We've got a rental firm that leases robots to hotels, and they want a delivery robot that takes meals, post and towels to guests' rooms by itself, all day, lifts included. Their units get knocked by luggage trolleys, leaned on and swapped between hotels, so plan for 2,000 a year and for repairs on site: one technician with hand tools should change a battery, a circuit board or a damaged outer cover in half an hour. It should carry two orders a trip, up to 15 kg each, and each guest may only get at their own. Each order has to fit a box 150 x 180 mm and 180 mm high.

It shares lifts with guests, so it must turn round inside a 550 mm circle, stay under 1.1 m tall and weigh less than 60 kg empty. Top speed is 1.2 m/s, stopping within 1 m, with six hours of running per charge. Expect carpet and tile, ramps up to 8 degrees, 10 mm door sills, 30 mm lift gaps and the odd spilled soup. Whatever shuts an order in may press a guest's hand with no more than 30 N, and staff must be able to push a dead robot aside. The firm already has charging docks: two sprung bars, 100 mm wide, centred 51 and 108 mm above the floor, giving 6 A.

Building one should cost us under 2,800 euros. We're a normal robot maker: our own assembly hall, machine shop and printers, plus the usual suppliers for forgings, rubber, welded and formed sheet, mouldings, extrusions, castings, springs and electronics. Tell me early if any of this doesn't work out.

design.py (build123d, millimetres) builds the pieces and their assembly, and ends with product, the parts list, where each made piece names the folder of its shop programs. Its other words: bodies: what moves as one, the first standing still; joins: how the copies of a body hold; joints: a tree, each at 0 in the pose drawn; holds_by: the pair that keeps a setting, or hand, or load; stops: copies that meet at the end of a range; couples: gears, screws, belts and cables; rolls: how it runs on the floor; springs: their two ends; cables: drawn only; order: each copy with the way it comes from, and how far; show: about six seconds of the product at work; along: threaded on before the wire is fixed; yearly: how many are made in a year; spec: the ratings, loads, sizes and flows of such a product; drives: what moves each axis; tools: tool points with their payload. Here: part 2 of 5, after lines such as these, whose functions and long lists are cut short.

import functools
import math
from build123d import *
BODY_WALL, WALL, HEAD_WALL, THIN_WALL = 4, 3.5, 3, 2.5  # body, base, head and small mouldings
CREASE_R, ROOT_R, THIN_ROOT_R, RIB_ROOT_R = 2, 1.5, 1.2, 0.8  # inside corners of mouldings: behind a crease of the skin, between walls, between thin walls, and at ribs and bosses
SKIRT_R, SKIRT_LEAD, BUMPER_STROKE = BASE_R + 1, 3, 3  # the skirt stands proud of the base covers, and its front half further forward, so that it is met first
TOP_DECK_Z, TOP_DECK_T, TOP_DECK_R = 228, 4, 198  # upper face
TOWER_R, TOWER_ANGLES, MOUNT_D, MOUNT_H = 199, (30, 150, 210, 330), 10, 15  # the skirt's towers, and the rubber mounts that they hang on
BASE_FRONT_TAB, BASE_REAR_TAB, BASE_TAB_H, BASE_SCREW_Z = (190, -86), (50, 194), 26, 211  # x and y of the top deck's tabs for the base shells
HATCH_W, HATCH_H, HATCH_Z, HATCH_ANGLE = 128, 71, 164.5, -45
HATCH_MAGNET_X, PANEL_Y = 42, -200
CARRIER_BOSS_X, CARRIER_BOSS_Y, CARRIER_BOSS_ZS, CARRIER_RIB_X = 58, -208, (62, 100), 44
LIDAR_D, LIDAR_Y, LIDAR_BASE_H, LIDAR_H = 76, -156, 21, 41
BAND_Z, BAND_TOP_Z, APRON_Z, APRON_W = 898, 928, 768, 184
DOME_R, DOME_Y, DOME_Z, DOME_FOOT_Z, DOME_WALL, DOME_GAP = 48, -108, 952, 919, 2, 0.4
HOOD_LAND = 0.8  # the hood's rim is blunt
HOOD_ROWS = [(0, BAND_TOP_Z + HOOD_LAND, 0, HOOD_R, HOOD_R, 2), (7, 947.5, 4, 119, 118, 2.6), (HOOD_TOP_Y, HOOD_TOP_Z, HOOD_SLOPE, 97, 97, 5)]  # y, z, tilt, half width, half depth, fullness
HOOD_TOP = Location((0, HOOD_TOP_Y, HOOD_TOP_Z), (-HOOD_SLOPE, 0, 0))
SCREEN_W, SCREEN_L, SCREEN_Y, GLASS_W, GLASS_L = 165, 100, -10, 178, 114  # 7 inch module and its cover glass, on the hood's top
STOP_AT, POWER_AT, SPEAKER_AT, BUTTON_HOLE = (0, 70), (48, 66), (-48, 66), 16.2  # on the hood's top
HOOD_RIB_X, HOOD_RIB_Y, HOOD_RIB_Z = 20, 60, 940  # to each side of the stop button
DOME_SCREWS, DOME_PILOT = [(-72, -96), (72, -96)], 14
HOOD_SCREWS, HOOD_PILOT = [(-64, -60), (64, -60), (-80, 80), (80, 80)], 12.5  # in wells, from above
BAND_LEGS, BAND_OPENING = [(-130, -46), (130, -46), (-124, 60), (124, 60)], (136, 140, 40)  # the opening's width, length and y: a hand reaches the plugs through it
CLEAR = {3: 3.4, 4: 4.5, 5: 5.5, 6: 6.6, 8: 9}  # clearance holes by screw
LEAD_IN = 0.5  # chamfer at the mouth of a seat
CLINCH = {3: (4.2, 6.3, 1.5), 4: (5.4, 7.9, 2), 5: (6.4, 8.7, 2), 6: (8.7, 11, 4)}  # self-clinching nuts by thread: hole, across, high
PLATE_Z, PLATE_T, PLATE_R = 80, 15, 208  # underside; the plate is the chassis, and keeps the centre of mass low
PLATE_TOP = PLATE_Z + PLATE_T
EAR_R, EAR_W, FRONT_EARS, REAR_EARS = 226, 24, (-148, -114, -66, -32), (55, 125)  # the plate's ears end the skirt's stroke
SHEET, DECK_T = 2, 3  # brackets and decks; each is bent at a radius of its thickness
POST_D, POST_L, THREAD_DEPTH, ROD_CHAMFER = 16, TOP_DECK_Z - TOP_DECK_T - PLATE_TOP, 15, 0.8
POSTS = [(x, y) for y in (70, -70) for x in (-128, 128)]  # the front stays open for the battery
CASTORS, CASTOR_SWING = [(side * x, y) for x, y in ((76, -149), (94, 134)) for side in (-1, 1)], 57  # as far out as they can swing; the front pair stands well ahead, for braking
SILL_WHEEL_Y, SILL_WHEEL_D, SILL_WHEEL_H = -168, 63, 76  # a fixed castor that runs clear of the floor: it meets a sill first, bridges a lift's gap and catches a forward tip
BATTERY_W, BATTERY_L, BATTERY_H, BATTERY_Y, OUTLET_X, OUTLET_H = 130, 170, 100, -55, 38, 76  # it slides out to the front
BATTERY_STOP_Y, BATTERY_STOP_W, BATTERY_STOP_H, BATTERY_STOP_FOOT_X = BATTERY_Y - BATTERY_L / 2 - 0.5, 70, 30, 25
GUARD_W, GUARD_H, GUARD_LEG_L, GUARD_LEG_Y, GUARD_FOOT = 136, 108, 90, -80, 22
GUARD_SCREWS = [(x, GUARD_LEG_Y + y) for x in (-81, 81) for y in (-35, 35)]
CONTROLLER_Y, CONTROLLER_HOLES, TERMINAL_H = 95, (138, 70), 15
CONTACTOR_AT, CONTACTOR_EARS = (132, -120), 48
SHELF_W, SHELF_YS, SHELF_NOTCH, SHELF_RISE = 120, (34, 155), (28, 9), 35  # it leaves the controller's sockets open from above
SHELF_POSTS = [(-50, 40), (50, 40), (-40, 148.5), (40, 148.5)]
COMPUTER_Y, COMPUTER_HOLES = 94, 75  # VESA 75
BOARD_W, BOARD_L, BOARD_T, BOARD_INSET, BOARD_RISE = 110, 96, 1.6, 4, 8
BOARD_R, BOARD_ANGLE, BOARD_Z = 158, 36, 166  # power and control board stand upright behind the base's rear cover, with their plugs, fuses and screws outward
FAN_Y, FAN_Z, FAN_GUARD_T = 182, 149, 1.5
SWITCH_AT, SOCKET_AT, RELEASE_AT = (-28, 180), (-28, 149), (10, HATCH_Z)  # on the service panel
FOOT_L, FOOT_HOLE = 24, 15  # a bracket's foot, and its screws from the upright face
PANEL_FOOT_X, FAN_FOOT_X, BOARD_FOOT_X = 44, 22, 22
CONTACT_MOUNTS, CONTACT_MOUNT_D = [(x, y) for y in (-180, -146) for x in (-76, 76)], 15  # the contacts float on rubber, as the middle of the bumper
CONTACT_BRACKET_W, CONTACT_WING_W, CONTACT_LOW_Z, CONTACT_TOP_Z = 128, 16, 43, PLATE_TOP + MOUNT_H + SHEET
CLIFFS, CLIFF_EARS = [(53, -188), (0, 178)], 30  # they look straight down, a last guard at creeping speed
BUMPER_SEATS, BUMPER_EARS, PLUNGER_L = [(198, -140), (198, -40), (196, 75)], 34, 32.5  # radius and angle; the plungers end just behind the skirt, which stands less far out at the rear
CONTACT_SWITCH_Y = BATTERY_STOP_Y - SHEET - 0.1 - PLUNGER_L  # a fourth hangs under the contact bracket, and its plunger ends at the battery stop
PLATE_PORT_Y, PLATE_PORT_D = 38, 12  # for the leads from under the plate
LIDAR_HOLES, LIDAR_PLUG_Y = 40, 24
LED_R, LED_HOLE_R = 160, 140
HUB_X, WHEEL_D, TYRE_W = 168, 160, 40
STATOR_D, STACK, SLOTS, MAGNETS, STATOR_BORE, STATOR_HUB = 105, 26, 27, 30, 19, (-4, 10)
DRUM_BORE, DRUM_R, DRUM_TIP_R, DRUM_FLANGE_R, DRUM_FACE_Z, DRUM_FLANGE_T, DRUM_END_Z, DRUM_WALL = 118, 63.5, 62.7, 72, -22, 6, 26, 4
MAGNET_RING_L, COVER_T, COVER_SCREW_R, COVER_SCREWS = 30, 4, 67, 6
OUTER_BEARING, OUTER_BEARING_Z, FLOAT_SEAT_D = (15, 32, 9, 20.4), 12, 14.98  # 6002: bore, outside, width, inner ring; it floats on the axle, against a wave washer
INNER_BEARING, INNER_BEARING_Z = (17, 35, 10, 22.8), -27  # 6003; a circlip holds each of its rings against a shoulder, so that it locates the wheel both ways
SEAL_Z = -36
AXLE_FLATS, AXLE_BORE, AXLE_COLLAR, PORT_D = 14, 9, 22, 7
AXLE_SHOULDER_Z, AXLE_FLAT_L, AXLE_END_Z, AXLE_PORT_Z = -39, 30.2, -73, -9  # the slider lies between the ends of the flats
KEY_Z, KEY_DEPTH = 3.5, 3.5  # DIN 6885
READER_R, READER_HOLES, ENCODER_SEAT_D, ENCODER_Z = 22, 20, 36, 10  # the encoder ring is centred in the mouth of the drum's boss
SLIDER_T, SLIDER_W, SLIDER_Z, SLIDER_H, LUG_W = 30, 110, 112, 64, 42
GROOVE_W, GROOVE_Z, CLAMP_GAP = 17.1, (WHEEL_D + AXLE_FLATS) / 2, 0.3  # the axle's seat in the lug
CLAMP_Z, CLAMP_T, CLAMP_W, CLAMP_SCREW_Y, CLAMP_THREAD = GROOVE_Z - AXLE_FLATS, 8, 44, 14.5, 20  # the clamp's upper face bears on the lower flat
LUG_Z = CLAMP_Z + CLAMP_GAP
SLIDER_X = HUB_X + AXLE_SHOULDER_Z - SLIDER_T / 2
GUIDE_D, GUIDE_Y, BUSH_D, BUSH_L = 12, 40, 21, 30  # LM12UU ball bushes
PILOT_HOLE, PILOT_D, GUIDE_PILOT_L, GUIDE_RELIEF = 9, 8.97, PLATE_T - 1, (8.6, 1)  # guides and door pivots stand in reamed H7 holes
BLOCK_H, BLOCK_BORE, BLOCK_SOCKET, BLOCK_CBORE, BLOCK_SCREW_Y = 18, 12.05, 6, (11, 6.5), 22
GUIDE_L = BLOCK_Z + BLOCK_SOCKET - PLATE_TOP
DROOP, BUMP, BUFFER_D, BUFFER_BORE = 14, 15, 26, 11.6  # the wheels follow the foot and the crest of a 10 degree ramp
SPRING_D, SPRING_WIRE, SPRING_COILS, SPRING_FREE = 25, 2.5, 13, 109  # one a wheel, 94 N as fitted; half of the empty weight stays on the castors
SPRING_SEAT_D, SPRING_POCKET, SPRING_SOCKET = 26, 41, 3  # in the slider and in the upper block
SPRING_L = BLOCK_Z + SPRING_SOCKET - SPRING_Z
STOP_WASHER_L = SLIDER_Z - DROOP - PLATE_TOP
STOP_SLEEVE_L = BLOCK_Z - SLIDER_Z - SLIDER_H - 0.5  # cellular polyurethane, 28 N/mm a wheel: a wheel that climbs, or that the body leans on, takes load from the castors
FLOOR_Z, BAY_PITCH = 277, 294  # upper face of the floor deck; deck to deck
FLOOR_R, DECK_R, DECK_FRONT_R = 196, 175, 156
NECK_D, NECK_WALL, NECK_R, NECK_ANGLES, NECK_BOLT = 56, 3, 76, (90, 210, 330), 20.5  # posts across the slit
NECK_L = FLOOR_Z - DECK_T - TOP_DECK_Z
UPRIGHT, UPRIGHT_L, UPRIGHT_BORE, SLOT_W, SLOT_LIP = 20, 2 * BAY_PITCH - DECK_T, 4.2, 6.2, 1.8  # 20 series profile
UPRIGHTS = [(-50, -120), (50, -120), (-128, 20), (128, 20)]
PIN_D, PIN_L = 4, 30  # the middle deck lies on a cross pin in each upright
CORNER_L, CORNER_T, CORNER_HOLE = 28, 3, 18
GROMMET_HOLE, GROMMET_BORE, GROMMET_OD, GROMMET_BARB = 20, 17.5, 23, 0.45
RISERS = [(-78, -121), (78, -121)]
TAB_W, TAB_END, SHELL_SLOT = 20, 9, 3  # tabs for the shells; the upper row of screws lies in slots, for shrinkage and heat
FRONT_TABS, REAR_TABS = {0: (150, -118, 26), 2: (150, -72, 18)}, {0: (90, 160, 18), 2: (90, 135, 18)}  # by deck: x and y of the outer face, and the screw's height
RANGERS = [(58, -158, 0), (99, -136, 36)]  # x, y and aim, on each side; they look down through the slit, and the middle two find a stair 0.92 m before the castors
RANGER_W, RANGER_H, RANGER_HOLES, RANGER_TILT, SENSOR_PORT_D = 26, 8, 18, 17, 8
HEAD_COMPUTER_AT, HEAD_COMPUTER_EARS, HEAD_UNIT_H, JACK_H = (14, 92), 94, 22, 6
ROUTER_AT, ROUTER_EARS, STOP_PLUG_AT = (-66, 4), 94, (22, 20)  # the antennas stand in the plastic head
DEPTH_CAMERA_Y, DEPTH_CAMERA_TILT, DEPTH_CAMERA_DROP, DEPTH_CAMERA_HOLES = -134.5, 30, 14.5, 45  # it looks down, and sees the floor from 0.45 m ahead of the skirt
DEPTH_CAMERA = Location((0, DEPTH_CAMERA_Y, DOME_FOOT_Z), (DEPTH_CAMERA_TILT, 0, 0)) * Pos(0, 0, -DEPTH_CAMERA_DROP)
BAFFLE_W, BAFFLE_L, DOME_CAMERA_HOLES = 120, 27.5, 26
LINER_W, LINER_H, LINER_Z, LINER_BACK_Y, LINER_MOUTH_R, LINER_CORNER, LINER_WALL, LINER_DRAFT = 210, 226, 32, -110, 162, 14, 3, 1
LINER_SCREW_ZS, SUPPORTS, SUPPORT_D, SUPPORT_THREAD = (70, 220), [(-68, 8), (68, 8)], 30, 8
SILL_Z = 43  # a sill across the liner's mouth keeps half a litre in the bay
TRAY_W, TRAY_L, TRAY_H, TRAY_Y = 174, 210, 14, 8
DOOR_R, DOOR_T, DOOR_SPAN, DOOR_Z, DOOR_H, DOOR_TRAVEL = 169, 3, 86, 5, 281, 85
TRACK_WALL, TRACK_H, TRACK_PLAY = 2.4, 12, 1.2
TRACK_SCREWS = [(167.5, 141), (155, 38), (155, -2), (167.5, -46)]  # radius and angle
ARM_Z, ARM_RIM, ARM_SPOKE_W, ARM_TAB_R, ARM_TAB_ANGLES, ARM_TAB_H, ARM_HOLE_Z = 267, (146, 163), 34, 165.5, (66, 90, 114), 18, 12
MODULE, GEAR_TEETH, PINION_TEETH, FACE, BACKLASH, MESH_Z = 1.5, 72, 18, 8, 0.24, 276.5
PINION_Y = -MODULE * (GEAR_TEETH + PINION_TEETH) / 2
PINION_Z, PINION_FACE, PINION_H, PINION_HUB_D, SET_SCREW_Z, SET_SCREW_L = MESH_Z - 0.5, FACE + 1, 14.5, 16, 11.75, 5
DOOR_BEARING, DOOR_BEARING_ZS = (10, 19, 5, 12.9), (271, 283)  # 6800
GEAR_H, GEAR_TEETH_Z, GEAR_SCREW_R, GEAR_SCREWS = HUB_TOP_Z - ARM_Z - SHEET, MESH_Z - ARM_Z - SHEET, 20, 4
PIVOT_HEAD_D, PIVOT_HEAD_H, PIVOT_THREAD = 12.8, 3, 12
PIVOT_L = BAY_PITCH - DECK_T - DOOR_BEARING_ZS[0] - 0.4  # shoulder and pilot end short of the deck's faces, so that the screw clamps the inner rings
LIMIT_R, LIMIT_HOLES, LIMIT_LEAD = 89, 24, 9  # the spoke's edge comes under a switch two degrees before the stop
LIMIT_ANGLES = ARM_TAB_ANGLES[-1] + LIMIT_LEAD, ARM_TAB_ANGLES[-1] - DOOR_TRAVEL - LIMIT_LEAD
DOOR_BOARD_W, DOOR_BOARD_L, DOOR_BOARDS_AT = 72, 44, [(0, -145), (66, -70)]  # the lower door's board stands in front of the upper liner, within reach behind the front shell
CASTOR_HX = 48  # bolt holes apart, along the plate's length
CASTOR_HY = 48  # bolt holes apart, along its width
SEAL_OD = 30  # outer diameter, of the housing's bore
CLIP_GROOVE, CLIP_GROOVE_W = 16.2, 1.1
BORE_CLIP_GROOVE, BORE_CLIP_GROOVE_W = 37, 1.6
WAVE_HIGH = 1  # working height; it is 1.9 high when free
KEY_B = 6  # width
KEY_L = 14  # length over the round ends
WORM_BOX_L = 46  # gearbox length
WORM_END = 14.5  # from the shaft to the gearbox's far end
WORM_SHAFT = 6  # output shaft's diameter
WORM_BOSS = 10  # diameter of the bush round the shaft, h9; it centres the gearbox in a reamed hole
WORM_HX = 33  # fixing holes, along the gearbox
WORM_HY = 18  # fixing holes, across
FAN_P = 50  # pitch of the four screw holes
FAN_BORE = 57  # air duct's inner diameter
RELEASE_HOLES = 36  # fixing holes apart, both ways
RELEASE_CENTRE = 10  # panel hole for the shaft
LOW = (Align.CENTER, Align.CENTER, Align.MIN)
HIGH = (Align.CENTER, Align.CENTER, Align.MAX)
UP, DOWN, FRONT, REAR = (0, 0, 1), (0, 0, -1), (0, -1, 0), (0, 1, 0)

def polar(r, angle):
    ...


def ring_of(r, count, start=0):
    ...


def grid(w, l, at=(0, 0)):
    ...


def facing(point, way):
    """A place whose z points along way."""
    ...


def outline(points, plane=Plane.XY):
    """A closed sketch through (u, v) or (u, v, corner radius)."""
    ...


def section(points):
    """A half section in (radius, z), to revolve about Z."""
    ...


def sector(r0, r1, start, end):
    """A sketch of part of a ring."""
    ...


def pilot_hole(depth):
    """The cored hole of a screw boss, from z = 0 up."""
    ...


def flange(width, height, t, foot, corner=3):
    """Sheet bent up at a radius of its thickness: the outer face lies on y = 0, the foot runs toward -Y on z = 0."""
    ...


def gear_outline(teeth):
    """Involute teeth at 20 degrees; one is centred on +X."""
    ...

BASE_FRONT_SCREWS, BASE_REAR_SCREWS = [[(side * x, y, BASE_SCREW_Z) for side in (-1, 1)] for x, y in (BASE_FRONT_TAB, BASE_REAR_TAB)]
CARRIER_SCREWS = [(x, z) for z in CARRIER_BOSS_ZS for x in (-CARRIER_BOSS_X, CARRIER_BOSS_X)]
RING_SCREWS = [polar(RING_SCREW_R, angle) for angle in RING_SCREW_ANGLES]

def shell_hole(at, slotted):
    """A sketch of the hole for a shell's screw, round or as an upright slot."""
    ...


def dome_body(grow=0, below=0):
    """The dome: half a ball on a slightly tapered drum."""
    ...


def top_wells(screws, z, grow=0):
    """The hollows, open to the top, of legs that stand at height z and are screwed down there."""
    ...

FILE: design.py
@functools.cache
def hood_body(inset=0):
    """The hood, or the room so far inside it: a loft from the round band to the squarish top."""
    faces = []
    for k, (y, z, tilt, half_w, half_l, fullness) in enumerate(HOOD_ROWS):
        less, sink = inset * (1.6, 1.05, 0.6)[k], inset * (0.3, 0.6, 1)[k]
        reach = lambda a: (abs(math.cos(a) / (half_w - less)) ** fullness + abs(math.sin(a) / (half_l - less)) ** fullness) ** (-1 / fullness)
        points = [polar(reach(math.radians(a)), a) for a in range(90, 450, 10)]
        faces.append(Location((0, y, z - sink), (-tilt, 0, 0)) * Face(Wire([Edge.make_spline(points, periodic=True, parameters=list(range(len(points) + 1)))])))
    with BuildPart() as body:
        loft(faces)
        extrude(faces[0], amount=HOOD_LAND, dir=DOWN)
    return body.part


def make_hood(drilled=True, notched=True):
    with BuildPart() as room:
        add(hood_body(HEAD_WALL))
        fillet(room.faces().sort_by(Axis.Z)[-1].edges(), CREASE_R)
        with BuildSketch(Plane.XY.offset(HOOD_RIB_Z)):  # ribs that take a blow on the stop button
            with Locations((-HOOD_RIB_X, HOOD_RIB_Y), (HOOD_RIB_X, HOOD_RIB_Y)):
                Rectangle(1.8, 80, align=(Align.CENTER, Align.MIN))
        extrude(amount=25, taper=-0.7, mode=Mode.SUBTRACT)
        add(top_wells(HOOD_SCREWS, BAND_TOP_Z, THIN_WALL), mode=Mode.SUBTRACT)
        fillet(room.edges(Select.NEW), THIN_ROOT_R)
    with BuildPart() as hood:
        add(hood_body())
        add(room.part, mode=Mode.SUBTRACT)
        add(top_wells(HOOD_SCREWS, BAND_TOP_Z), mode=Mode.SUBTRACT)
        with Locations([(x, y, BAND_TOP_Z) for x, y in HOOD_SCREWS]):
            Hole(CLEAR[4] / 2, 5)
        with BuildSketch(Plane.XY.offset(BAND_TOP_Z + 15)):  # screen window and speaker slots
            with Locations((0, (HOOD_TOP * Pos(0, SCREEN_Y)).position.Y)):
                RectangleRounded(SCREEN_W + 2, SCREEN_L + 3, 2)
            with Locations(tuple((HOOD_TOP * Pos(*SPEAKER_AT)).position)[:2]):
                for x in range(-12, 13, 6):
                    with Locations((x, 0)):
                        Rectangle(2.4, 2 * math.sqrt(15 ** 2 - x ** 2))
        extrude(amount=50, mode=Mode.SUBTRACT)
        if drilled:
            with Locations(HOOD_TOP * Pos(*STOP_AT), HOOD_TOP * Pos(*POWER_AT)):
                Hole(BUTTON_HOLE / 2, 6)
        if notched:
            add(dome_body(DOME_GAP, 5), mode=Mode.SUBTRACT)
    return hood.part


# ---------------------------------------------------------------- chassis

def circles(at, d):
    """A sketch of holes."""
    with BuildSketch() as holes:
        with Locations(list(at)):
            Circle(d / 2)
    return holes.sketch


def turned_by(points, angle):
    return [tuple(Vector(*p).rotate(Axis.Z, angle))[:2] for p in points]


MOTOR_HOLES = grid(WORM_HX, WORM_HY, (WORM_END - WORM_BOX_L / 2, 0))
GUIDES = grid(2 * SLIDER_X, 2 * GUIDE_Y)
BLOCK_SCREWS = grid(2 * SLIDER_X, 2 * BLOCK_SCREW_Y)
CASTOR_SCREWS = [at for castor in [*CASTORS, (0, SILL_WHEEL_Y)] for at in grid(CASTOR_HX, CASTOR_HY, castor)]
CONTROLLER_SCREWS = grid(*CONTROLLER_HOLES, (0, CONTROLLER_Y))
CONTACTOR_SCREWS = [(CONTACTOR_AT[0], CONTACTOR_AT[1] + side * CONTACTOR_EARS / 2) for side in (-1, 1)]
CONTACT_SWITCH_SCREWS = [(side * BUMPER_EARS / 2, CONTACT_SWITCH_Y) for side in (-1, 1)]
PANEL_FEET = turned_by([(side * PANEL_FOOT_X, PANEL_Y + FOOT_HOLE) for side in (-1, 1)], HATCH_ANGLE)
FAN_FEET = [(side * FAN_FOOT_X, FAN_Y - FOOT_HOLE) for side in (-1, 1)]
CLIFF_SCREWS = [(x + side * CLIFF_EARS / 2, y) for x, y in CLIFFS for side in (-1, 1)]
SKIRT_SCREWS = [polar(TOWER_R, angle) for angle in TOWER_ANGLES]
NECK_PLACES = [Rot(0, 0, angle) * Pos(NECK_R, 0) for angle in NECK_ANGLES]
NECKS = [polar(NECK_R, angle) for angle in NECK_ANGLES]
NECK_BOLTS = [at for angle in NECK_ANGLES for at in turned_by([(NECK_R, -NECK_BOLT), (NECK_R, NECK_BOLT)], angle)]
LIDAR_SCREWS = grid(LIDAR_HOLES, LIDAR_HOLES, (0, LIDAR_Y))
COMPUTER_SCREWS = grid(COMPUTER_HOLES, COMPUTER_HOLES, (0, COMPUTER_Y))
BOARD_HOLES = grid(BOARD_W - 2 * BOARD_INSET, BOARD_L - 2 * BOARD_INSET)
BOARD_BRACKET_FEET = [at for angle in (BOARD_ANGLE, -BOARD_ANGLE) for at in turned_by([(side * BOARD_FOOT_X, BOARD_R + FOOT_HOLE) for side in (-1, 1)], angle)]
BATTERY_STOP_FEET = [(side * BATTERY_STOP_FOOT_X, BATTERY_STOP_Y - FOOT_HOLE) for side in (-1, 1)]
BUMPER_SCREWS = [at for r, angle in BUMPER_SEATS for at in turned_by([(r, -BUMPER_EARS / 2), (r, BUMPER_EARS / 2)], angle)]


def make_base_plate():
    face = HUB_X + DRUM_FACE_Z - COVER_T - 4
    well = [(BATTERY_W / 2 + 2, CLAMP_W / 2 + 3, 5), (face, CLAMP_W / 2 + 3, 2), (face, WHEEL_D / 2 + 6, 6), (PLATE_R + 5, WHEEL_D / 2 + 6)]  # motor cable, slider's lug, hub and tyre
    with BuildPart() as plate:
        with BuildSketch(Plane.XY.offset(PLATE_Z)):
            Circle(PLATE_R)
            with Locations((0, CARRIER_BOSS_Y + SHEET + BUMPER_STROKE)):  # a flat, on which the contact bracket ends its stroke
                Rectangle(PLATE_R, 20, align=(Align.CENTER, Align.MAX), mode=Mode.SUBTRACT)
            with Locations([Location((0, -SKIRT_LEAD), angle) for angle in FRONT_EARS] + [Rot(0, 0, angle) for angle in REAR_EARS]):
                with Locations((EAR_R, 0)):
                    RectangleRounded(40, EAR_W, 5, align=(Align.MAX, Align.CENTER))
            for angle in (0, 180):
                add(outline(well + [(p[0], -p[1], *p[2:]) for p in well[::-1]]), rotation=angle, mode=Mode.SUBTRACT)
            add(circles(POSTS, CLEAR[6]), mode=Mode.SUBTRACT)
            add(circles(GUIDES, PILOT_HOLE), mode=Mode.SUBTRACT)  # H7
            add(circles([(0, PLATE_PORT_Y)], PLATE_PORT_D), mode=Mode.SUBTRACT)
            add(circles(CASTOR_SCREWS, 6), mode=Mode.SUBTRACT)  # M6
            add(circles(GUARD_SCREWS + CONTROLLER_SCREWS + CONTACTOR_SCREWS + SHELF_POSTS + CONTACT_MOUNTS + BATTERY_STOP_FEET + PANEL_FEET + FAN_FEET + BOARD_BRACKET_FEET
                        + CLIFF_SCREWS + BUMPER_SCREWS + SKIRT_SCREWS, 4), mode=Mode.SUBTRACT)  # M4
        extrude(amount=PLATE_T)
    return plate.part


def tab_notches(tabs, t):
    """A sketch of the notches in a deck from which tabs are bent; those of the front tabs run out to the rim."""
    with BuildSketch() as notches:
        for x, y in tabs:
            wider = 30 * (y < 0)
            with Locations((x + math.copysign(wider / 2, x), y + math.copysign(30 - 3 * t, y))):
                Rectangle(TAB_W + 2 * t + wider, 60)
    return notches.sketch


def make_top_deck():
    tabs = [at[:2] for at in BASE_FRONT_SCREWS + BASE_REAR_SCREWS]
    with BuildPart() as deck:
        with BuildSketch(Plane.XY.offset(TOP_DECK_Z - TOP_DECK_T)):
            Circle(TOP_DECK_R)
            with Locations(tabs[:2]):  # ears, which bring the front tabs within a driver's reach
                Rectangle(TAB_W, 60, align=(Align.CENTER, Align.MIN))
            with Locations((0, LIDAR_Y + LIDAR_PLUG_Y)):  # the lidar's plug passes along this slot
                Rectangle(GROMMET_HOLE, TOP_DECK_R, align=(Align.CENTER, Align.MAX), mode=Mode.SUBTRACT)
            add(circles(POSTS + BLOCK_SCREWS, CLEAR[6]), mode=Mode.SUBTRACT)
            add(circles(LIDAR_SCREWS, CLEAR[3]), mode=Mode.SUBTRACT)
            add(circles(NECKS + [(0, LIDAR_Y + LIDAR_PLUG_Y), (0, LED_HOLE_R)], GROMMET_HOLE), mode=Mode.SUBTRACT)
            add(circles(NECK_BOLTS, CLINCH[6][0]), mode=Mode.SUBTRACT)
            add(circles(RING_SCREWS, 4), mode=Mode.SUBTRACT)  # M4
            add(tab_notches(tabs, TOP_DECK_T), mode=Mode.SUBTRACT)
        extrude(amount=TOP_DECK_T)
        for x, y in tabs:
            with Locations(Location((x, y, TOP_DECK_Z), (0, 180, 180 * (y < 0)))):
                add(flange(TAB_W, BASE_TAB_H, TOP_DECK_T, 5 * TOP_DECK_T))
            with Locations(facing((x, y, BASE_SCREW_Z), REAR)):
                Hole((CLEAR[4] if y < 0 else 4) / 2, 5)  # M4 at the rear
    return deck.part


def make_chassis_post():
    with BuildPart() as post:
        Cylinder(POST_D / 2, POST_L, align=LOW)
        chamfer(post.edges().filter_by(GeomType.CIRCLE), ROD_CHAMFER)
        with Locations((0, 0, 0), (0, 0, POST_L)):
            Hole(3, THREAD_DEPTH)  # M6
    return post.part


def make_guide():
    relief_r, relief_l = GUIDE_RELIEF[0] / 2, GUIDE_RELIEF[1]
    with BuildPart() as guide:
        revolve(section([(0, -GUIDE_PILOT_L), (PILOT_D / 2 - LEAD_IN, -GUIDE_PILOT_L), (PILOT_D / 2, LEAD_IN - GUIDE_PILOT_L), (PILOT_D / 2, -relief_l), (relief_r, -relief_l), (relief_r, 0),
                         (GUIDE_D / 2, 0), (GUIDE_D / 2, GUIDE_L - ROD_CHAMFER), (GUIDE_D / 2 - ROD_CHAMFER, GUIDE_L), (0, GUIDE_L)]), Axis.Z)
        with Locations((0, 0, -GUIDE_PILOT_L), (0, 0, GUIDE_L)):
            Hole(3, THREAD_DEPTH)  # M6
    return guide.part


def make_slider():
    with BuildPart() as slider:
        with Locations((0, 0, SLIDER_Z)):
            Box(SLIDER_T, SLIDER_W, SLIDER_H, align=LOW)
            Box(SLIDER_T, LUG_W, SLIDER_Z - LUG_Z, align=HIGH)
        with Locations((0, 0, SLIDER_Z + SLIDER_H)):
            with GridLocations(0, 2 * GUIDE_Y, 1, 2):
                Hole(BUSH_D / 2, SLIDER_H)  # H7, for the bushes
            chamfer(slider.edges().filter_by(GeomType.CIRCLE), LEAD_IN)
            Hole(SPRING_SEAT_D / 2, SPRING_POCKET)
        with Locations((0, 0, GROOVE_Z)):  # the axle's upper flat bears on the groove's floor
            Box(SLIDER_T, GROOVE_W, GROOVE_Z - LUG_Z, align=HIGH, mode=Mode.SUBTRACT)
        with Locations((0, -CLAMP_SCREW_Y, LUG_Z), (0, CLAMP_SCREW_Y, LUG_Z)):
            Hole(3, CLAMP_THREAD)  # M6
    return slider.part


def make_axle_clamp():
    with BuildPart() as clamp:
        with BuildSketch():
            RectangleRounded(SLIDER_T - 1, CLAMP_W, 3)
            add(circles([(0, -CLAMP_SCREW_Y), (0, CLAMP_SCREW_Y)], CLEAR[6]), mode=Mode.SUBTRACT)
        extrude(amount=CLAMP_T)
    return clamp.part


def make_upper_block():
    with BuildPart() as block:
        Box(SLIDER_T, SLIDER_W, BLOCK_H, align=LOW)
        with GridLocations(0, 2 * GUIDE_Y, 1, 2):
            Hole(BLOCK_BORE / 2, BLOCK_SOCKET)  # sockets for the guides
        chamfer(block.edges().filter_by(GeomType.CIRCLE).group_by(Axis.Z)[0], LEAD_IN)
        Hole(SPRING_SEAT_D / 2, SPRING_SOCKET)
        with Locations((0, 0, BLOCK_H)):
            with GridLocations(0, 2 * GUIDE_Y, 1, 2):
                CounterBoreHole(CLEAR[6] / 2, BLOCK_CBORE[0] / 2, BLOCK_CBORE[1])
            with GridLocations(0, 2 * BLOCK_SCREW_Y, 1, 2):
                Hole(3)  # M6
    return block.part


def tube(bore, d, length):
    with BuildPart() as ring:
        Cylinder(d / 2, length, align=LOW)
        Hole(bore / 2)
    return ring.part


def make_spring():
    return tube(SPRING_D - 2 * SPRING_WIRE, SPRING_D, SPRING_L)


def make_stop_washer():
    return tube(BUFFER_BORE, BUFFER_D, STOP_WASHER_L)


def make_stop_sleeve():
    return tube(BUFFER_BORE, BUFFER_D, STOP_SLEEVE_L)


def make_battery_guard():
    top = PLATE_TOP + GUARD_H
    with BuildPart() as guard:
        with BuildSketch(Plane.XY.offset(top - SHEET)):
            with Locations((0, BATTERY_Y)):
                RectangleRounded(GUARD_W - 7 * SHEET, BATTERY_L - 8, 3)
        extrude(amount=SHEET)
        for side in (-1, 1):  # legs
            leg = [(GUARD_W / 2 - 10, top), (GUARD_W / 2, top, 2 * SHEET), (GUARD_W / 2, PLATE_TOP + SHEET, SHEET), (GUARD_W / 2 + GUARD_FOOT, PLATE_TOP + SHEET), (GUARD_W / 2 + GUARD_FOOT, PLATE_TOP),
                   (GUARD_W / 2 - SHEET, PLATE_TOP, 2 * SHEET), (GUARD_W / 2 - SHEET, top - SHEET, SHEET), (GUARD_W / 2 - 10, top - SHEET)]
            extrude(outline([(side * p[0], *p[1:]) for p in leg], Plane.XZ.offset(-GUARD_LEG_Y)), amount=GUARD_LEG_L / 2, both=True)
        with Locations(Location((0, BATTERY_Y + BATTERY_L / 2 + SHEET + 0.5, top), (0, 180, 0))):  # a lip behind the pack; the front is open
            add(flange(70, 22, SHEET, 10))
        with Locations([(x, y, PLATE_TOP) for x, y in GUARD_SCREWS]):
            Hole(CLEAR[4] / 2, 5)
    return guard.part

def make_shelf():
    half, (front, rear) = SHELF_W / 2, SHELF_YS
    with BuildPart() as shelf:
        with BuildSketch():
            add(outline([(-half, front, 4), (half, front, 4), (half, rear, 15), (-half, rear, 15)]))
            with Locations((0, front)):  # for the leads from under the plate
                RectangleRounded(SHELF_NOTCH[0], 2 * SHELF_NOTCH[1], 4, mode=Mode.SUBTRACT)
            with Locations((0, COMPUTER_Y)):
                with GridLocations(22, 0, 3, 1):  # air
                    SlotOverall(56, 14, rotation=90, mode=Mode.SUBTRACT)
            add(circles(SHELF_POSTS + COMPUTER_SCREWS, CLEAR[4]), mode=Mode.SUBTRACT)
        extrude(amount=SHEET)
    return shelf.part


def angle_bracket(width, height, foot_x):
    """It stands on the base plate; its outer face lies on y = 0 and its foot runs toward +Y."""
    with BuildPart() as bracket:
        add(flange(width, height, SHEET, FOOT_L), rotation=(0, 0, 180))
        with Locations((-foot_x, FOOT_HOLE, 0), (foot_x, FOOT_HOLE, 0)):
            Hole(CLEAR[4] / 2, 5)
    return bracket.part


def make_battery_stop():
    return angle_bracket(BATTERY_STOP_W, BATTERY_STOP_H, BATTERY_STOP_FOOT_X)


def make_contact_bracket():
    """It hangs upside down from its foot, whose wings lie on the rubber mounts beside the battery's way."""
    half, (x, y), root = CONTACT_BRACKET_W / 2, CONTACT_MOUNTS[-1], 4 * SHEET
    inner, outer, end, web = x - CONTACT_WING_W / 2, x + CONTACT_WING_W / 2, y + CONTACT_WING_W / 2 - CARRIER_BOSS_Y, CONTACT_SWITCH_Y + 9 - CARRIER_BOSS_Y
    right = [(half, root), (outer, root + 10, 4), (outer, end, 4), (inner, end, 4), (inner, web, 4)]
    with BuildPart() as bracket:
        add(flange(CONTACT_BRACKET_W, CONTACT_TOP_Z - CONTACT_LOW_Z, SHEET, root), rotation=(0, 0, 180))
        with BuildSketch():
            add(outline(right + [(-p[0], *p[1:]) for p in right[::-1]]))
            with Locations((0, -CARRIER_BOSS_Y)):
                add(circles(CONTACT_MOUNTS, CLEAR[4]), mode=Mode.SUBTRACT)
                add(circles(CONTACT_SWITCH_SCREWS, CLINCH[4][0]), mode=Mode.SUBTRACT)
        extrude(amount=SHEET)
        with Locations([facing((x, 0, CONTACT_TOP_Z - z), REAR) for x, z in CARRIER_SCREWS]):
            Hole(CLEAR[4] / 2, 5)
    return bracket.part


def make_board_bracket():
    with BuildPart() as bracket:
        add(angle_bracket(BOARD_W + 2, BOARD_Z + BOARD_L / 2 + 1 - PLATE_TOP, BOARD_FOOT_X))
        with BuildSketch(Plane.XZ):
            with Locations((0, BOARD_Z - PLATE_TOP)):
                RectangleRounded(BOARD_W - 34, BOARD_L - 30, 8)  # air
                add(circles(BOARD_HOLES, CLINCH[3][0]))
        extrude(amount=-5, mode=Mode.SUBTRACT)
    return bracket.part


def make_service_panel():
    with BuildPart() as panel:
        add(angle_bracket(2 * HATCH_MAGNET_X + 16, 100, PANEL_FOOT_X))
        with BuildSketch(Plane.XZ):
            with Locations((SWITCH_AT[0], SWITCH_AT[1] - PLATE_TOP)):
                Rectangle(19.2, 13)  # 21 x 15 rocker switch
            with Locations((SOCKET_AT[0], SOCKET_AT[1] - PLATE_TOP)):
                Circle(12.2 / 2)  # M12 barrel socket
            with Locations((RELEASE_AT[0], RELEASE_AT[1] - PLATE_TOP)):  # 48 x 48 cam switch
                Circle(RELEASE_CENTRE / 2)
                add(circles(grid(RELEASE_HOLES, RELEASE_HOLES), CLEAR[4]))
        extrude(amount=-5, mode=Mode.SUBTRACT)
    return panel.part


def make_fan_bracket():
    with BuildPart() as bracket:
        add(angle_bracket(FAN_P + 22, FAN_Z - PLATE_TOP + 36, FAN_FOOT_X))
        with Locations(facing((0, 0, FAN_Z - PLATE_TOP), REAR)):
            with GridLocations(FAN_P, FAN_P, 2, 2):
                Hole(CLINCH[4][0] / 2, 5)
        with BuildSketch(Plane.XZ):  # a grille over the fan's bore
            for x in range(-20, 21, 10):
                with Locations((x, FAN_Z - PLATE_TOP)):
                    SlotOverall(math.sqrt(FAN_BORE ** 2 - 4 * x ** 2), 7, rotation=90)
        extrude(amount=-5, mode=Mode.SUBTRACT)
    return bracket.part


def bare_board(w, l):
    with BuildPart() as board:
        with BuildSketch():
            RectangleRounded(w, l, 3)
            add(circles(grid(w - 2 * BOARD_INSET, l - 2 * BOARD_INSET), 3.2), mode=Mode.SUBTRACT)
        extrude(amount=BOARD_T)
    return board.part


def make_power_board():
    return bare_board(BOARD_W, BOARD_L)


def make_control_board():
    return bare_board(BOARD_W, BOARD_L)


def make_door_board():
    return bare_board(DOOR_BOARD_W, DOOR_BOARD_L)


# ---------------------------------------------------------------- hub motor

OUTER_SEAT, INNER_SEAT = OUTER_BEARING[1] / 2 - 0.01, INNER_BEARING[1] / 2 - 0.01  # N7
DRUM_FLOOR_Z, DRUM_BOSS_R, DRUM_STEP_R = DRUM_END_Z - DRUM_WALL, OUTER_SEAT + 4.5, DRUM_BORE / 2 - 1.5
COVER_Z, COVER_BOSS_R, SPIGOT_R, SPIGOT_H = DRUM_FACE_Z - COVER_T, INNER_SEAT + 4.5, DRUM_BORE / 2 - 0.03, 3
COLLAR_Z, FLOAT_Z, AXLE_TOP_Z = INNER_BEARING_Z + INNER_BEARING[2], OUTER_BEARING_Z - WAVE_HIGH, OUTER_BEARING_Z + OUTER_BEARING[2]
COVER_TOP_Z = COLLAR_Z + 4
AXLE_PROFILE = [(INNER_BEARING[0] / 2 - 1, AXLE_END_Z), (INNER_BEARING[0] / 2, AXLE_END_Z + 1), (INNER_BEARING[0] / 2, COLLAR_Z), (AXLE_COLLAR / 2, COLLAR_Z), (AXLE_COLLAR / 2, STATOR_HUB[0]),
                (STATOR_BORE / 2, STATOR_HUB[0]), (STATOR_BORE / 2, FLOAT_Z - 0.4), (STATOR_BORE / 2 - 0.4, FLOAT_Z), (FLOAT_SEAT_D / 2, FLOAT_Z), (FLOAT_SEAT_D / 2, AXLE_TOP_Z - 0.6),
                (FLOAT_SEAT_D / 2 - 0.6, AXLE_TOP_Z)]


def make_axle():
    with BuildPart() as axle:
        revolve(section([(0, AXLE_END_Z), *AXLE_PROFILE, (0, AXLE_PROFILE[-1][1])]), Axis.Z)
        with Locations((0, 0, INNER_BEARING_Z - CLIP_GROOVE_W)):  # groove for a DIN 471 circlip
            add(tube(CLIP_GROOVE, AXLE_COLLAR, CLIP_GROOVE_W), mode=Mode.SUBTRACT)
        with Locations([(side * (AXLE_FLATS / 2 + 5), 0, AXLE_SHOULDER_Z) for side in (-1, 1)]):  # flats
            Box(10, 30, AXLE_FLAT_L, align=HIGH, mode=Mode.SUBTRACT)
        with Locations((0, 0, AXLE_PORT_Z + PORT_D / 2)):  # cable bore
            Cylinder(AXLE_BORE / 2, 80, align=HIGH, mode=Mode.SUBTRACT)
        with Locations(facing((0, 0, AXLE_PORT_Z), REAR)):  # and its two ports inside the motor, for the phases and for the sensors
            Hole(PORT_D / 2)
        with BuildSketch(Plane.YZ.offset(STATOR_BORE / 2 - KEY_DEPTH)):
            with Locations((0, KEY_Z)):
                SlotOverall(KEY_L, KEY_B, rotation=90)
        extrude(amount=10, mode=Mode.SUBTRACT)
    return axle.part


def make_drum(cast=False):
    seat_top, shoulder = OUTER_BEARING_Z + OUTER_BEARING[2], MAGNET_RING_L / 2
    if cast:  # with stock on the face, the magnet seat and the bearing seat
        face = DRUM_FACE_Z - 0.5
        inside = [(OUTER_SEAT - 2, seat_top - 0.5), (OUTER_SEAT - 0.7, seat_top - 0.5), (OUTER_SEAT - 0.4, OUTER_BEARING_Z - 0.5), (ENCODER_SEAT_D / 2 - 0.5, OUTER_BEARING_Z - 0.5),
                  (ENCODER_SEAT_D / 2 - 0.4, ENCODER_Z - 0.5), (DRUM_BOSS_R - 0.4, ENCODER_Z - 0.5)]
        mouth = [(DRUM_STEP_R, shoulder - 0.5), (DRUM_BORE / 2 - 1.2, shoulder - 0.5), (DRUM_BORE / 2 - 0.3, face)]
    else:
        face = DRUM_FACE_Z
        inside = [(OUTER_SEAT - 2, seat_top), (OUTER_SEAT, seat_top), (OUTER_SEAT, OUTER_BEARING_Z + 0.5), (OUTER_SEAT + 0.5, OUTER_BEARING_Z), (ENCODER_SEAT_D / 2, OUTER_BEARING_Z),
                  (ENCODER_SEAT_D / 2, ENCODER_Z + 0.3), (ENCODER_SEAT_D / 2 + 0.3, ENCODER_Z), (DRUM_BOSS_R - 0.4, ENCODER_Z)]
        mouth = [(DRUM_STEP_R, shoulder), (DRUM_BORE / 2, shoulder), (DRUM_BORE / 2, face + 0.8), (DRUM_BORE / 2 + 0.8, face)]
    back = DRUM_FACE_Z + DRUM_FLANGE_T
    with BuildPart() as drum:
        revolve(section([(0, DRUM_END_Z), (0, seat_top + 0.8), (OUTER_SEAT - 2.2, seat_top + 0.8, 0.5), *inside, (DRUM_BOSS_R, DRUM_FLOOR_Z, 1), (DRUM_STEP_R - 0.3, DRUM_FLOOR_Z, 1.5), *mouth,
                         (DRUM_FLANGE_R, face), (DRUM_FLANGE_R - 0.2, back), (DRUM_R, back, 0.6), (DRUM_TIP_R, DRUM_END_Z, 3)]), Axis.Z)
        with BuildSketch(Plane.XY.offset(DRUM_FLOOR_Z + 0.5)):  # ribs
            with PolarLocations((DRUM_BOSS_R + DRUM_STEP_R) / 2, 6):
                Rectangle(DRUM_STEP_R - DRUM_BOSS_R + 3, 3)
        extrude(amount=-3, taper=4)
        if not cast:
            with Locations((0, 0, DRUM_FACE_Z)):
                with PolarLocations(COVER_SCREW_R, COVER_SCREWS):
                    Hole(2, DRUM_FLANGE_T + 1)  # M4
    return drum.part


def make_motor_cover(cast=False):
    boss_top, spigot_top = COVER_TOP_Z, DRUM_FACE_Z + SPIGOT_H
    if cast:  # with stock in the bores, and on the spigot and its face
        bores = [(SEAL_OD / 2 + 0.5, SEAL_Z), (SEAL_OD / 2 - 0.8, SEAL_Z + 1.3), (SEAL_OD / 2 - 0.4, INNER_BEARING_Z + 0.5), (INNER_SEAT - 0.8, INNER_BEARING_Z + 0.5, 0.6), (INNER_SEAT - 0.4, boss_top)]
        spigot = [(SPIGOT_R + 0.4, spigot_top), (SPIGOT_R + 0.6, DRUM_FACE_Z + 0.5, 0.6), (DRUM_FLANGE_R, DRUM_FACE_Z + 0.5)]
    else:
        bores = [(SEAL_OD / 2 + 0.5, SEAL_Z), (SEAL_OD / 2, SEAL_Z + 0.5), (SEAL_OD / 2, INNER_BEARING_Z), (INNER_SEAT, INNER_BEARING_Z), (INNER_SEAT, boss_top - 0.5), (INNER_SEAT + 0.5, boss_top)]
        spigot = [(SPIGOT_R - 0.5, spigot_top), (SPIGOT_R, spigot_top - 0.5), (SPIGOT_R, DRUM_FACE_Z), (DRUM_FLANGE_R, DRUM_FACE_Z)]
    with BuildPart() as cover:
        revolve(section([*bores, (COVER_BOSS_R - 0.4, boss_top), (COVER_BOSS_R, DRUM_FACE_Z - 0.5, 1), (SPIGOT_R - 3.2, DRUM_FACE_Z - 0.5, 1), (SPIGOT_R - 3, spigot_top), *spigot,
                         (DRUM_FLANGE_R - 0.15, COVER_Z), (COVER_BOSS_R - 0.5, COVER_Z, 1), (SEAL_OD / 2 + 3.5, SEAL_Z)]), Axis.Z)
        with Locations(Location((DRUM_FLANGE_R - 0.3, 0, DRUM_FACE_Z), (0, 1.5, 0))):  # a flat where the gate is trimmed
            Box(5, 30, 20, align=(Align.MIN, Align.CENTER, Align.CENTER), mode=Mode.SUBTRACT)
        if not cast:
            with Locations((0, 0, COLLAR_Z)):  # groove for a DIN 472 circlip
                Cylinder(BORE_CLIP_GROOVE / 2, BORE_CLIP_GROOVE_W, align=LOW, mode=Mode.SUBTRACT)
            with PolarLocations(COVER_SCREW_R, COVER_SCREWS):
                Hole(CLEAR[4] / 2)
    return cover.part


def make_tyre():
    low = DRUM_FACE_Z + DRUM_FLANGE_T
    outer_bore = DRUM_R + (DRUM_TIP_R - DRUM_R) * TYRE_W / (DRUM_END_Z - low)
    with BuildPart() as tyre:
        revolve(section([(DRUM_R, low, 1), (WHEEL_D / 2, low, 4), (WHEEL_D / 2, low + TYRE_W, 4), (outer_bore, low + TYRE_W)]), Axis.Z)
        with PolarLocations((DRUM_R + WHEEL_D / 2) / 2 - 0.5, 5 * COVER_SCREWS):  # honeycomb
            Hole(4.25)
    return tyre.part


# ---------------------------------------------------------------- body frame

UPRIGHT_FACES = [(x, y + math.copysign(UPRIGHT / 2, y), math.copysign(1, y)) for x, y in UPRIGHTS]  # where the corner brackets lie, and which way they point
CORNER_SCREWS = [(x, y + way * CORNER_HOLE) for x, y, way in UPRIGHT_FACES]
TRACK_HOLES = [polar(r, angle) for r, angle in TRACK_SCREWS]
MOTOR_SCREWS = [(x, PINION_Y + y) for x, y in MOTOR_HOLES]
LIMIT_SCREWS = [polar(LIMIT_R + side * LIMIT_HOLES / 2, angle) for angle in LIMIT_ANGLES for side in (-1, 1)]
DOOR_BOARD_POSTS = [grid(DOOR_BOARD_W - 2 * BOARD_INSET, DOOR_BOARD_L - 2 * BOARD_INSET, at) for at in DOOR_BOARDS_AT]
HEAD_COMPUTER_SCREWS = [(HEAD_COMPUTER_AT[0] + side * HEAD_COMPUTER_EARS / 2, HEAD_COMPUTER_AT[1]) for side in (-1, 1)]
ROUTER_SCREWS = [(ROUTER_AT[0], ROUTER_AT[1] + side * ROUTER_EARS / 2) for side in (-1, 1)]
RANGER_PLACES = sorted([Location((side * x, y, FLOOR_Z - DECK_T), (0, 0, side * aim)) for x, y, aim in RANGERS for side in (-1, 1)], key=lambda place: place.position.X)
RANGER_SCREWS = [tuple((place * Pos(side * RANGER_HOLES / 2, 0)).position)[:2] for place in RANGER_PLACES for side in (-1, 1)]
PIN_Z = BAY_PITCH - DECK_T - PIN_D / 2
DOOR_START, DOOR_END = 90 - DOOR_SPAN / 2, 90 + DOOR_SPAN / 2


def make_neck_post():
    with BuildPart() as post:
        with BuildSketch() as profile:
            Circle(NECK_D / 2)
            Circle(NECK_D / 2 - NECK_WALL, mode=Mode.SUBTRACT)
            with GridLocations(0, 2 * NECK_BOLT, 1, 2):  # bolt ports
                Circle(6)
            fillet([v for v in profile.vertices() if abs(v.X) > 1 and abs(v.Y) > NECK_BOLT], 1.5)
            with GridLocations(0, 2 * NECK_BOLT, 1, 2):
                Circle(CLEAR[6] / 2, mode=Mode.SUBTRACT)
        extrude(amount=NECK_L)
    return post.part


def make_upright():
    half, lip = UPRIGHT / 2, UPRIGHT / 2 - SLOT_LIP
    slot = [(half + 1, SLOT_W / 2), (lip, SLOT_W / 2), (lip, 5.5, 0.4), (6.8, 5.5, 0.4), (4, 2.7, 0.5)]
    with BuildPart() as upright:
        with BuildSketch():
            RectangleRounded(UPRIGHT, UPRIGHT, 1.5)
            Circle(UPRIGHT_BORE / 2, mode=Mode.SUBTRACT)
            with PolarLocations(0, 4):
                add(outline(slot + [(p[0], -p[1], *p[2:]) for p in slot[::-1]]), mode=Mode.SUBTRACT)
        extrude(amount=UPRIGHT_L)
        with Locations((0, 0, 0), (0, 0, UPRIGHT_L)):
            Hole(2.5, THREAD_DEPTH)  # M5
        with Locations(facing((0, 0, PIN_Z), (1, 0, 0))):
            Hole(PIN_D / 2)  # H7
    return upright.part


def deck(level, radius):
    """The floor deck (0), middle deck (1) or head deck (2); its underside lies on z = 0."""
    tabs = [(side * x, y, z) for at in (FRONT_TABS, REAR_TABS) if level in at for x, y, z in [at[level]] for side in (-1, 1)]
    with BuildPart() as plate:
        with BuildSketch():
            Circle(radius)
            if level == 0:
                add(circles(NECK_BOLTS, CLEAR[6]), mode=Mode.SUBTRACT)
                add(circles(NECKS, GROMMET_HOLE), mode=Mode.SUBTRACT)
                add(circles(RANGER_SCREWS, CLEAR[3]), mode=Mode.SUBTRACT)
                add(circles([tuple(place.position)[:2] for place in RANGER_PLACES], SENSOR_PORT_D), mode=Mode.SUBTRACT)
            else:  # a door drive hangs from it; two holes, reamed in one jig, set the centres of its gears
                add(circles([(0, 0)], PILOT_HOLE), mode=Mode.SUBTRACT)  # H7
                add(circles([(0, PINION_Y)], WORM_BOSS), mode=Mode.SUBTRACT)  # H7
                add(circles(MOTOR_SCREWS + LIMIT_SCREWS, CLEAR[3]), mode=Mode.SUBTRACT)
                add(circles([polar(LIMIT_R, angle) for angle in LIMIT_ANGLES], SENSOR_PORT_D), mode=Mode.SUBTRACT)
                add(circles(DOOR_BOARD_POSTS[level - 1], 3), mode=Mode.SUBTRACT)  # M3
                add(circles(RISERS, GROMMET_HOLE), mode=Mode.SUBTRACT)
            if level < 2:  # a bay stands on it
                add(circles(TRACK_HOLES, CLINCH[4][0]), mode=Mode.SUBTRACT)
                add(circles(SUPPORTS, CLEAR[SUPPORT_THREAD]), mode=Mode.SUBTRACT)
            if level == 1:
                with Locations(UPRIGHTS):
                    RectangleRounded(UPRIGHT + 0.6, UPRIGHT + 0.6, 1.5, mode=Mode.SUBTRACT)
                add(circles(CORNER_SCREWS, CLINCH[5][0]), mode=Mode.SUBTRACT)
            else:
                add(circles(UPRIGHTS, CLEAR[5]), mode=Mode.SUBTRACT)
            if level == 2:  # room for the fascia and its ultrasonic pair
                add(sector(DECK_FRONT_R, radius + 5, -134, -46), mode=Mode.SUBTRACT)
                with Locations((0, -DECK_FRONT_R)):
                    RectangleRounded(60, 44, 4, mode=Mode.SUBTRACT)
                add(circles(BAND_LEGS + HEAD_COMPUTER_SCREWS + ROUTER_SCREWS, CLINCH[4][0]), mode=Mode.SUBTRACT)
            if tabs:
                add(tab_notches([tab[:2] for tab in tabs], DECK_T), mode=Mode.SUBTRACT)
        extrude(amount=DECK_T)
        for x, y, z in tabs:
            with Locations(Location((x, y, 0), (0, 0, 180 * (y < 0)))):
                add(flange(TAB_W, z + TAB_END, DECK_T, 3 * DECK_T + 1))
            if y < 0:
                extrude(shell_hole((x, y, z), level == 2), amount=5, both=True, mode=Mode.SUBTRACT)
            else:
                with Locations(facing((x, y, z), REAR)):
                    Hole(CLINCH[4][0] / 2, 5)
    return plate.part


def make_floor_deck():
    return deck(0, FLOOR_R)


def make_middle_deck():
    return deck(1, DECK_R)


def make_head_deck():
    return deck(2, DECK_R)


def make_camera_bracket():
    under, ear_y, root_y = DOME_FOOT_Z - SHEET, DOME_SCREWS[0][1], DEPTH_CAMERA_Y + 10
    end, inner_end = [tuple((DEPTH_CAMERA * Pos(0, y, DEPTH_CAMERA_DROP - BAFFLE_L)).position)[1:] for y in (0, SHEET)]
    inner_y = DEPTH_CAMERA_Y + SHEET * math.tan(math.radians(45 + DEPTH_CAMERA_TILT / 2))
    with BuildPart() as bracket:
        with BuildSketch(Plane.XY.offset(under)):
            with Locations((0, ear_y)):
                RectangleRounded(2 * DOME_SCREWS[1][0] + 16, 18, 4)
                Rectangle(BAFFLE_W, ear_y - root_y, align=(Align.CENTER, Align.MAX))
            add(circles(DOME_SCREWS, CLEAR[4]), mode=Mode.SUBTRACT)
            add(circles([(side * DOME_CAMERA_HOLES / 2, DOME_Y) for side in (-1, 1)], CLEAR[3]), mode=Mode.SUBTRACT)
            add(circles([(0, DOME_Y + 8)], 10), mode=Mode.SUBTRACT)  # cable hole
            with Locations([(side * DEPTH_CAMERA_HOLES / 2, DOME_Y) for side in (-1, 1)]):  # a driver reaches the depth camera's screws through these
                SlotOverall(22, 7, rotation=90, mode=Mode.SUBTRACT)
        extrude(amount=SHEET)
        baffle = [(root_y, DOME_FOOT_Z), (DEPTH_CAMERA_Y, DOME_FOOT_Z, 2 * SHEET), end, inner_end, (inner_y, under, SHEET), (root_y, under)]  # carries the depth camera, and keeps stray light from its window
        extrude(outline(baffle, Plane.YZ), amount=BAFFLE_W / 2, both=True)
        with Locations([DEPTH_CAMERA * facing((side * DEPTH_CAMERA_HOLES / 2, 0, 0), REAR) for side in (-1, 1)]):
            Hole(CLEAR[3] / 2, 3)
    return bracket.part


# ---------------------------------------------------------------- bays and doors

def liner_body(inset=0, length=290):
    with BuildPart() as body:
        with BuildSketch(Plane(origin=(0, LINER_BACK_Y + inset, LINER_Z + LINER_H / 2), x_dir=(1, 0, 0), z_dir=REAR)):
            RectangleRounded(LINER_W - 2 * inset, LINER_H - 2 * inset, LINER_CORNER - inset)
        extrude(amount=length, taper=-LINER_DRAFT)
        fillet(body.faces().sort_by(Axis.Y)[0].edges(), 6 - inset)
    return body.part


def make_liner():
    with BuildPart() as liner:
        add(liner_body())
        extrude(sector(LINER_MOUTH_R - LINER_WALL, LINER_MOUTH_R + 2, 56, 124), amount=LINER_Z)  # the lip that it stands on
        fillet(liner.edges(Select.NEW).sort_by_distance((0, LINER_MOUTH_R - LINER_WALL, LINER_Z))[0], ROOT_R)
        add(liner_body(LINER_WALL), mode=Mode.SUBTRACT)
        extrude(Pos(0, 0, -1) * sector(LINER_MOUTH_R, 260, 20, 160), amount=BAY_PITCH, mode=Mode.SUBTRACT)  # the mouth follows the door
        with Locations([facing((x, LINER_BACK_Y, z), REAR) for x, y in UPRIGHTS[:2] for z in LINER_SCREW_ZS]):
            Hole(CLEAR[5] / 2, 5)
    return liner.part


def make_sill():
    """It is solvent-welded into the liner's mouth, and makes a tub of the floor."""
    with BuildPart() as sill:
        extrude(sector(LINER_MOUTH_R - LINER_WALL, LINER_MOUTH_R, 20, 160), amount=LINER_H / 2)
        add(liner_body(LINER_WALL), mode=Mode.INTERSECT)
        split(bisect_by=Plane(Location((0, LINER_MOUTH_R, SILL_Z), (LINER_DRAFT, 0, 0))), keep=Keep.BOTTOM)  # its top falls toward the bay
    return sill.part


def tray_body(inset=0):
    with BuildPart() as body:
        with BuildSketch(Plane.XY.offset(inset)):
            RectangleRounded(TRAY_W - 2 * inset, TRAY_L - 2 * inset, 18 - inset)
        extrude(amount=TRAY_H, taper=-10)
        fillet(body.faces().sort_by(Axis.Z)[0].edges(), 5 - inset)
    return body.part


def make_tray():
    with BuildPart() as tray:
        add(tray_body())
        add(tray_body(2), mode=Mode.SUBTRACT)
    return tray.part


def make_door(drilled=True):
    with BuildPart() as door:
        with BuildSketch(Plane.XY.offset(DOOR_Z)):
            add(sector(DOOR_R - DOOR_T, DOOR_R, DOOR_START, DOOR_END))
            for angle in ARM_TAB_ANGLES:  # flats for the arm's tabs
                with Locations(Location(polar(ARM_TAB_R + 0.75, angle), angle)):
                    Rectangle(1.5, 30)
        extrude(amount=DOOR_H)
        if drilled:
            with Locations([facing((*polar(DOOR_R, angle), ARM_Z + ARM_HOLE_Z), (*polar(1, angle), 0)) for angle in ARM_TAB_ANGLES]):
                Hole(CLEAR[4] / 2, 6)
    return door.part


def make_door_arm():
    with BuildPart() as arm:
        with BuildSketch():
            Circle(GEAR_SCREW_R + 8)
            Rectangle(ARM_RIM[0] + 5, ARM_SPOKE_W, rotation=ARM_TAB_ANGLES[-1], align=(Align.MIN, Align.CENTER))
            add(sector(*ARM_RIM, ARM_TAB_ANGLES[0] - 8, ARM_TAB_ANGLES[-1] + 8))
            Circle(DOOR_BEARING[1] / 2 - 1, mode=Mode.SUBTRACT)
            add(circles(ring_of(GEAR_SCREW_R, GEAR_SCREWS), CLEAR[4]), mode=Mode.SUBTRACT)
            with Locations([Location(polar(ARM_TAB_R, angle), angle) for angle in ARM_TAB_ANGLES]):  # bend reliefs
                Rectangle(6 * SHEET, TAB_W + 2 * SHEET, mode=Mode.SUBTRACT)
        extrude(amount=SHEET)
        for angle in ARM_TAB_ANGLES:
            with Locations(Location(polar(ARM_TAB_R, angle), angle - 90)):
                add(flange(TAB_W, ARM_TAB_H, SHEET, 4 * SHEET))
            with Locations(facing((*polar(ARM_TAB_R, angle), ARM_HOLE_Z), (*polar(1, angle), 0))):
                Hole(CLEAR[4] / 2, 4)
    return arm.part


GEAR_SEAT = DOOR_BEARING[1] / 2 - 0.03
GEAR_SHOULDERS = DOOR_BEARING_ZS[0] + DOOR_BEARING[2] - ARM_Z - SHEET, DOOR_BEARING_ZS[1] - ARM_Z - SHEET


def make_door_gear(moulded=False):
    rim, web, waist, (low, high) = MODULE * GEAR_TEETH / 2 - 5, GEAR_TEETH_Z + FACE - 1, GEAR_SEAT - 1.2, GEAR_SHOULDERS
    if moulded:  # with stock in the two bearing seats
        bore = [(GEAR_SEAT - 0.2, 0), (GEAR_SEAT - 0.35, low - 0.2), (waist, low - 0.2), (waist + 0.1, high + 0.2), (GEAR_SEAT - 0.35, high + 0.2), (GEAR_SEAT - 0.2, GEAR_H)]
    else:
        bore = [(GEAR_SEAT + LEAD_IN, 0), (GEAR_SEAT, LEAD_IN), (GEAR_SEAT, low), (waist, low), (waist + 0.1, high), (GEAR_SEAT, high), (GEAR_SEAT, GEAR_H - LEAD_IN), (GEAR_SEAT + LEAD_IN, GEAR_H)]
    with BuildPart() as gear:
        extrude(Pos(0, 0, GEAR_TEETH_Z) * Rot(0, 0, 180 / GEAR_TEETH) * gear_outline(GEAR_TEETH), amount=FACE)
        with Locations((0, 0, GEAR_TEETH_Z)):
            Cone(rim + 0.2, rim, FACE - 3, align=LOW, mode=Mode.SUBTRACT)  # leaves a web under the top
        revolve(section([(0, 0), (GEAR_SEAT + 2.7, 0), (GEAR_SEAT + 3.1, web), (GEAR_SEAT + 2.9, GEAR_H), (0, GEAR_H)]), Axis.Z)  # hub
        with PolarLocations(GEAR_SCREW_R, GEAR_SCREWS):  # the arm's bosses
            Cone(4.1, 4.4, web, align=LOW)
            add(pilot_hole(web - 1.5), mode=Mode.SUBTRACT)
        revolve(section([(0, 0), *bore, (0, GEAR_H)]), Axis.Z, mode=Mode.SUBTRACT)
    return gear.part


def make_pinion():
    with BuildPart() as pinion:
        extrude(gear_outline(PINION_TEETH), amount=PINION_FACE)
        Cylinder(PINION_HUB_D / 2, PINION_H, align=LOW)
        Hole(WORM_SHAFT / 2)  # H7
        with Locations(facing((0, 0, SET_SCREW_Z), FRONT)):  # M3, for the set screw on the shaft's flat
            Cylinder(1.5, PINION_HUB_D, align=LOW, mode=Mode.SUBTRACT)
    return pinion.part


def make_pivot():
    pilot, seat, top = PILOT_D / 2, DOOR_BEARING[0] / 2, PIVOT_L + DECK_T
    with BuildPart() as pivot:
        revolve(section([(0, 0), (seat, 0), (seat, PIVOT_L - seat + pilot), (pilot, PIVOT_L), (pilot, top - 0.3), (pilot - 0.3, top), (0, top)]), Axis.Z)
        Cylinder(PIVOT_HEAD_D / 2, PIVOT_HEAD_H, align=HIGH)
        with Locations((0, 0, top)):
            Hole(3, PIVOT_THREAD)  # M6
    return pivot.part


def make_track():
    inner, outer = DOOR_R - DOOR_T - TRACK_PLAY, DOOR_R + TRACK_PLAY
    start, end = DOOR_START - DOOR_TRAVEL - 0.3, DOOR_END + 0.3
    with BuildPart() as track:
        for r0, r1, more, floor, mode in ((inner - TRACK_WALL, outer + TRACK_WALL, 0.8, 0, Mode.ADD), (inner, outer, 0, TRACK_WALL, Mode.SUBTRACT)):
            lean = 0.15 if mode == Mode.ADD else -0.15
            revolve(Rot(0, 0, start - more) * section([(r0, floor), (r1, floor), (r1 - lean, TRACK_H), (r0 + lean, TRACK_H)]), Axis.Z, end - start + 2 * more, mode=mode)
        fillet(track.faces().filter_by(Plane.XY).sort_by(Axis.Z)[1].edges(), THIN_ROOT_R)  # the groove's floor
        with BuildSketch():  # ears
            add(sector(inner - TRACK_WALL + 0.3, outer + TRACK_WALL - 0.3, end + 0.3, TRACK_SCREWS[0][1] + 2))
            add(sector(inner - TRACK_WALL + 0.3, outer + TRACK_WALL - 0.3, TRACK_SCREWS[-1][1] - 2, start - 0.3))
            for r, angle in TRACK_SCREWS[1:3]:
                add(sector(r - 6, inner - 1, angle - 2.5, angle + 2.5))
            add(circles(TRACK_HOLES, CLEAR[4]), mode=Mode.SUBTRACT)
        extrude(amount=TRACK_WALL)
    return track.part


# ---------------------------------------------------------------- bought parts, to their catalogue sizes

SCREW_HEADS = {"ISO4017": {6: (10, 4)}, "ISO4762": {3: (5.5, 3), 6: (10, 6)}, "ISO7380": {3: (5.7, 1.65), 4: (7.6, 2.2), 5: (9.5, 2.75), 6: (10.5, 3.3), 8: (14, 4.4)}, "TAPPING": {4.2: (8, 3.5)}}  # across and high

@functools.cache
def make_screw(size):
    standard, numbers = size.split()
    d, length = map(float, numbers.lstrip("M").split("x"))
    across, high = SCREW_HEADS[standard][d]
    crown = [(across / 2, 0.9 * high), (0.45 * across, high)] if standard == "ISO4762" else [(across / 2, 0.2 * high), (0.42 * across, 0.55 * high), (0.24 * across, high)]
    point = (0.4, 0.8 * d) if standard == "TAPPING" else (0.39 * d, 0.11 * d)
    with BuildPart() as screw:
        revolve(section([(0, -length), (point[0], -length), (d / 2, point[1] - length), (d / 2, 0), (across / 2, 0), *crown, (0, high)]), Axis.Z)
        with BuildSketch(Plane.XY.offset(high)):
            RegularPolygon(0.31 * d, 6, major_radius=False)
        extrude(amount=-0.55 * high, mode=Mode.SUBTRACT)
    return screw.part


def make_hexagon_screw(size):
    standard, numbers = size.split()
    d, length = map(float, numbers.lstrip("M").split("x"))
    flats, high = SCREW_HEADS[standard][d]
    with BuildPart() as screw:
        Cylinder(d / 2, length, align=HIGH)
        chamfer(screw.edges().group_by(Axis.Z)[0], 0.11 * d)
        with BuildSketch():
            RegularPolygon(flats / 2, 6, major_radius=False)
        extrude(amount=high)
    return screw.part


def make_nut(thread, flats, high):
    with BuildPart() as nut:
        with BuildSketch():
            RegularPolygon(flats / 2, 6, major_radius=False)
            Circle(thread / 2, mode=Mode.SUBTRACT)
        extrude(amount=high)
    return nut.part


def make_clinch_nut(thread):
    shank, across, high = CLINCH[thread]
    with BuildPart() as nut:
        Cylinder(across / 2, high, align=LOW)
        Cylinder(shank / 2, 0.9, align=HIGH)
        Hole(thread / 2)
    return nut.part
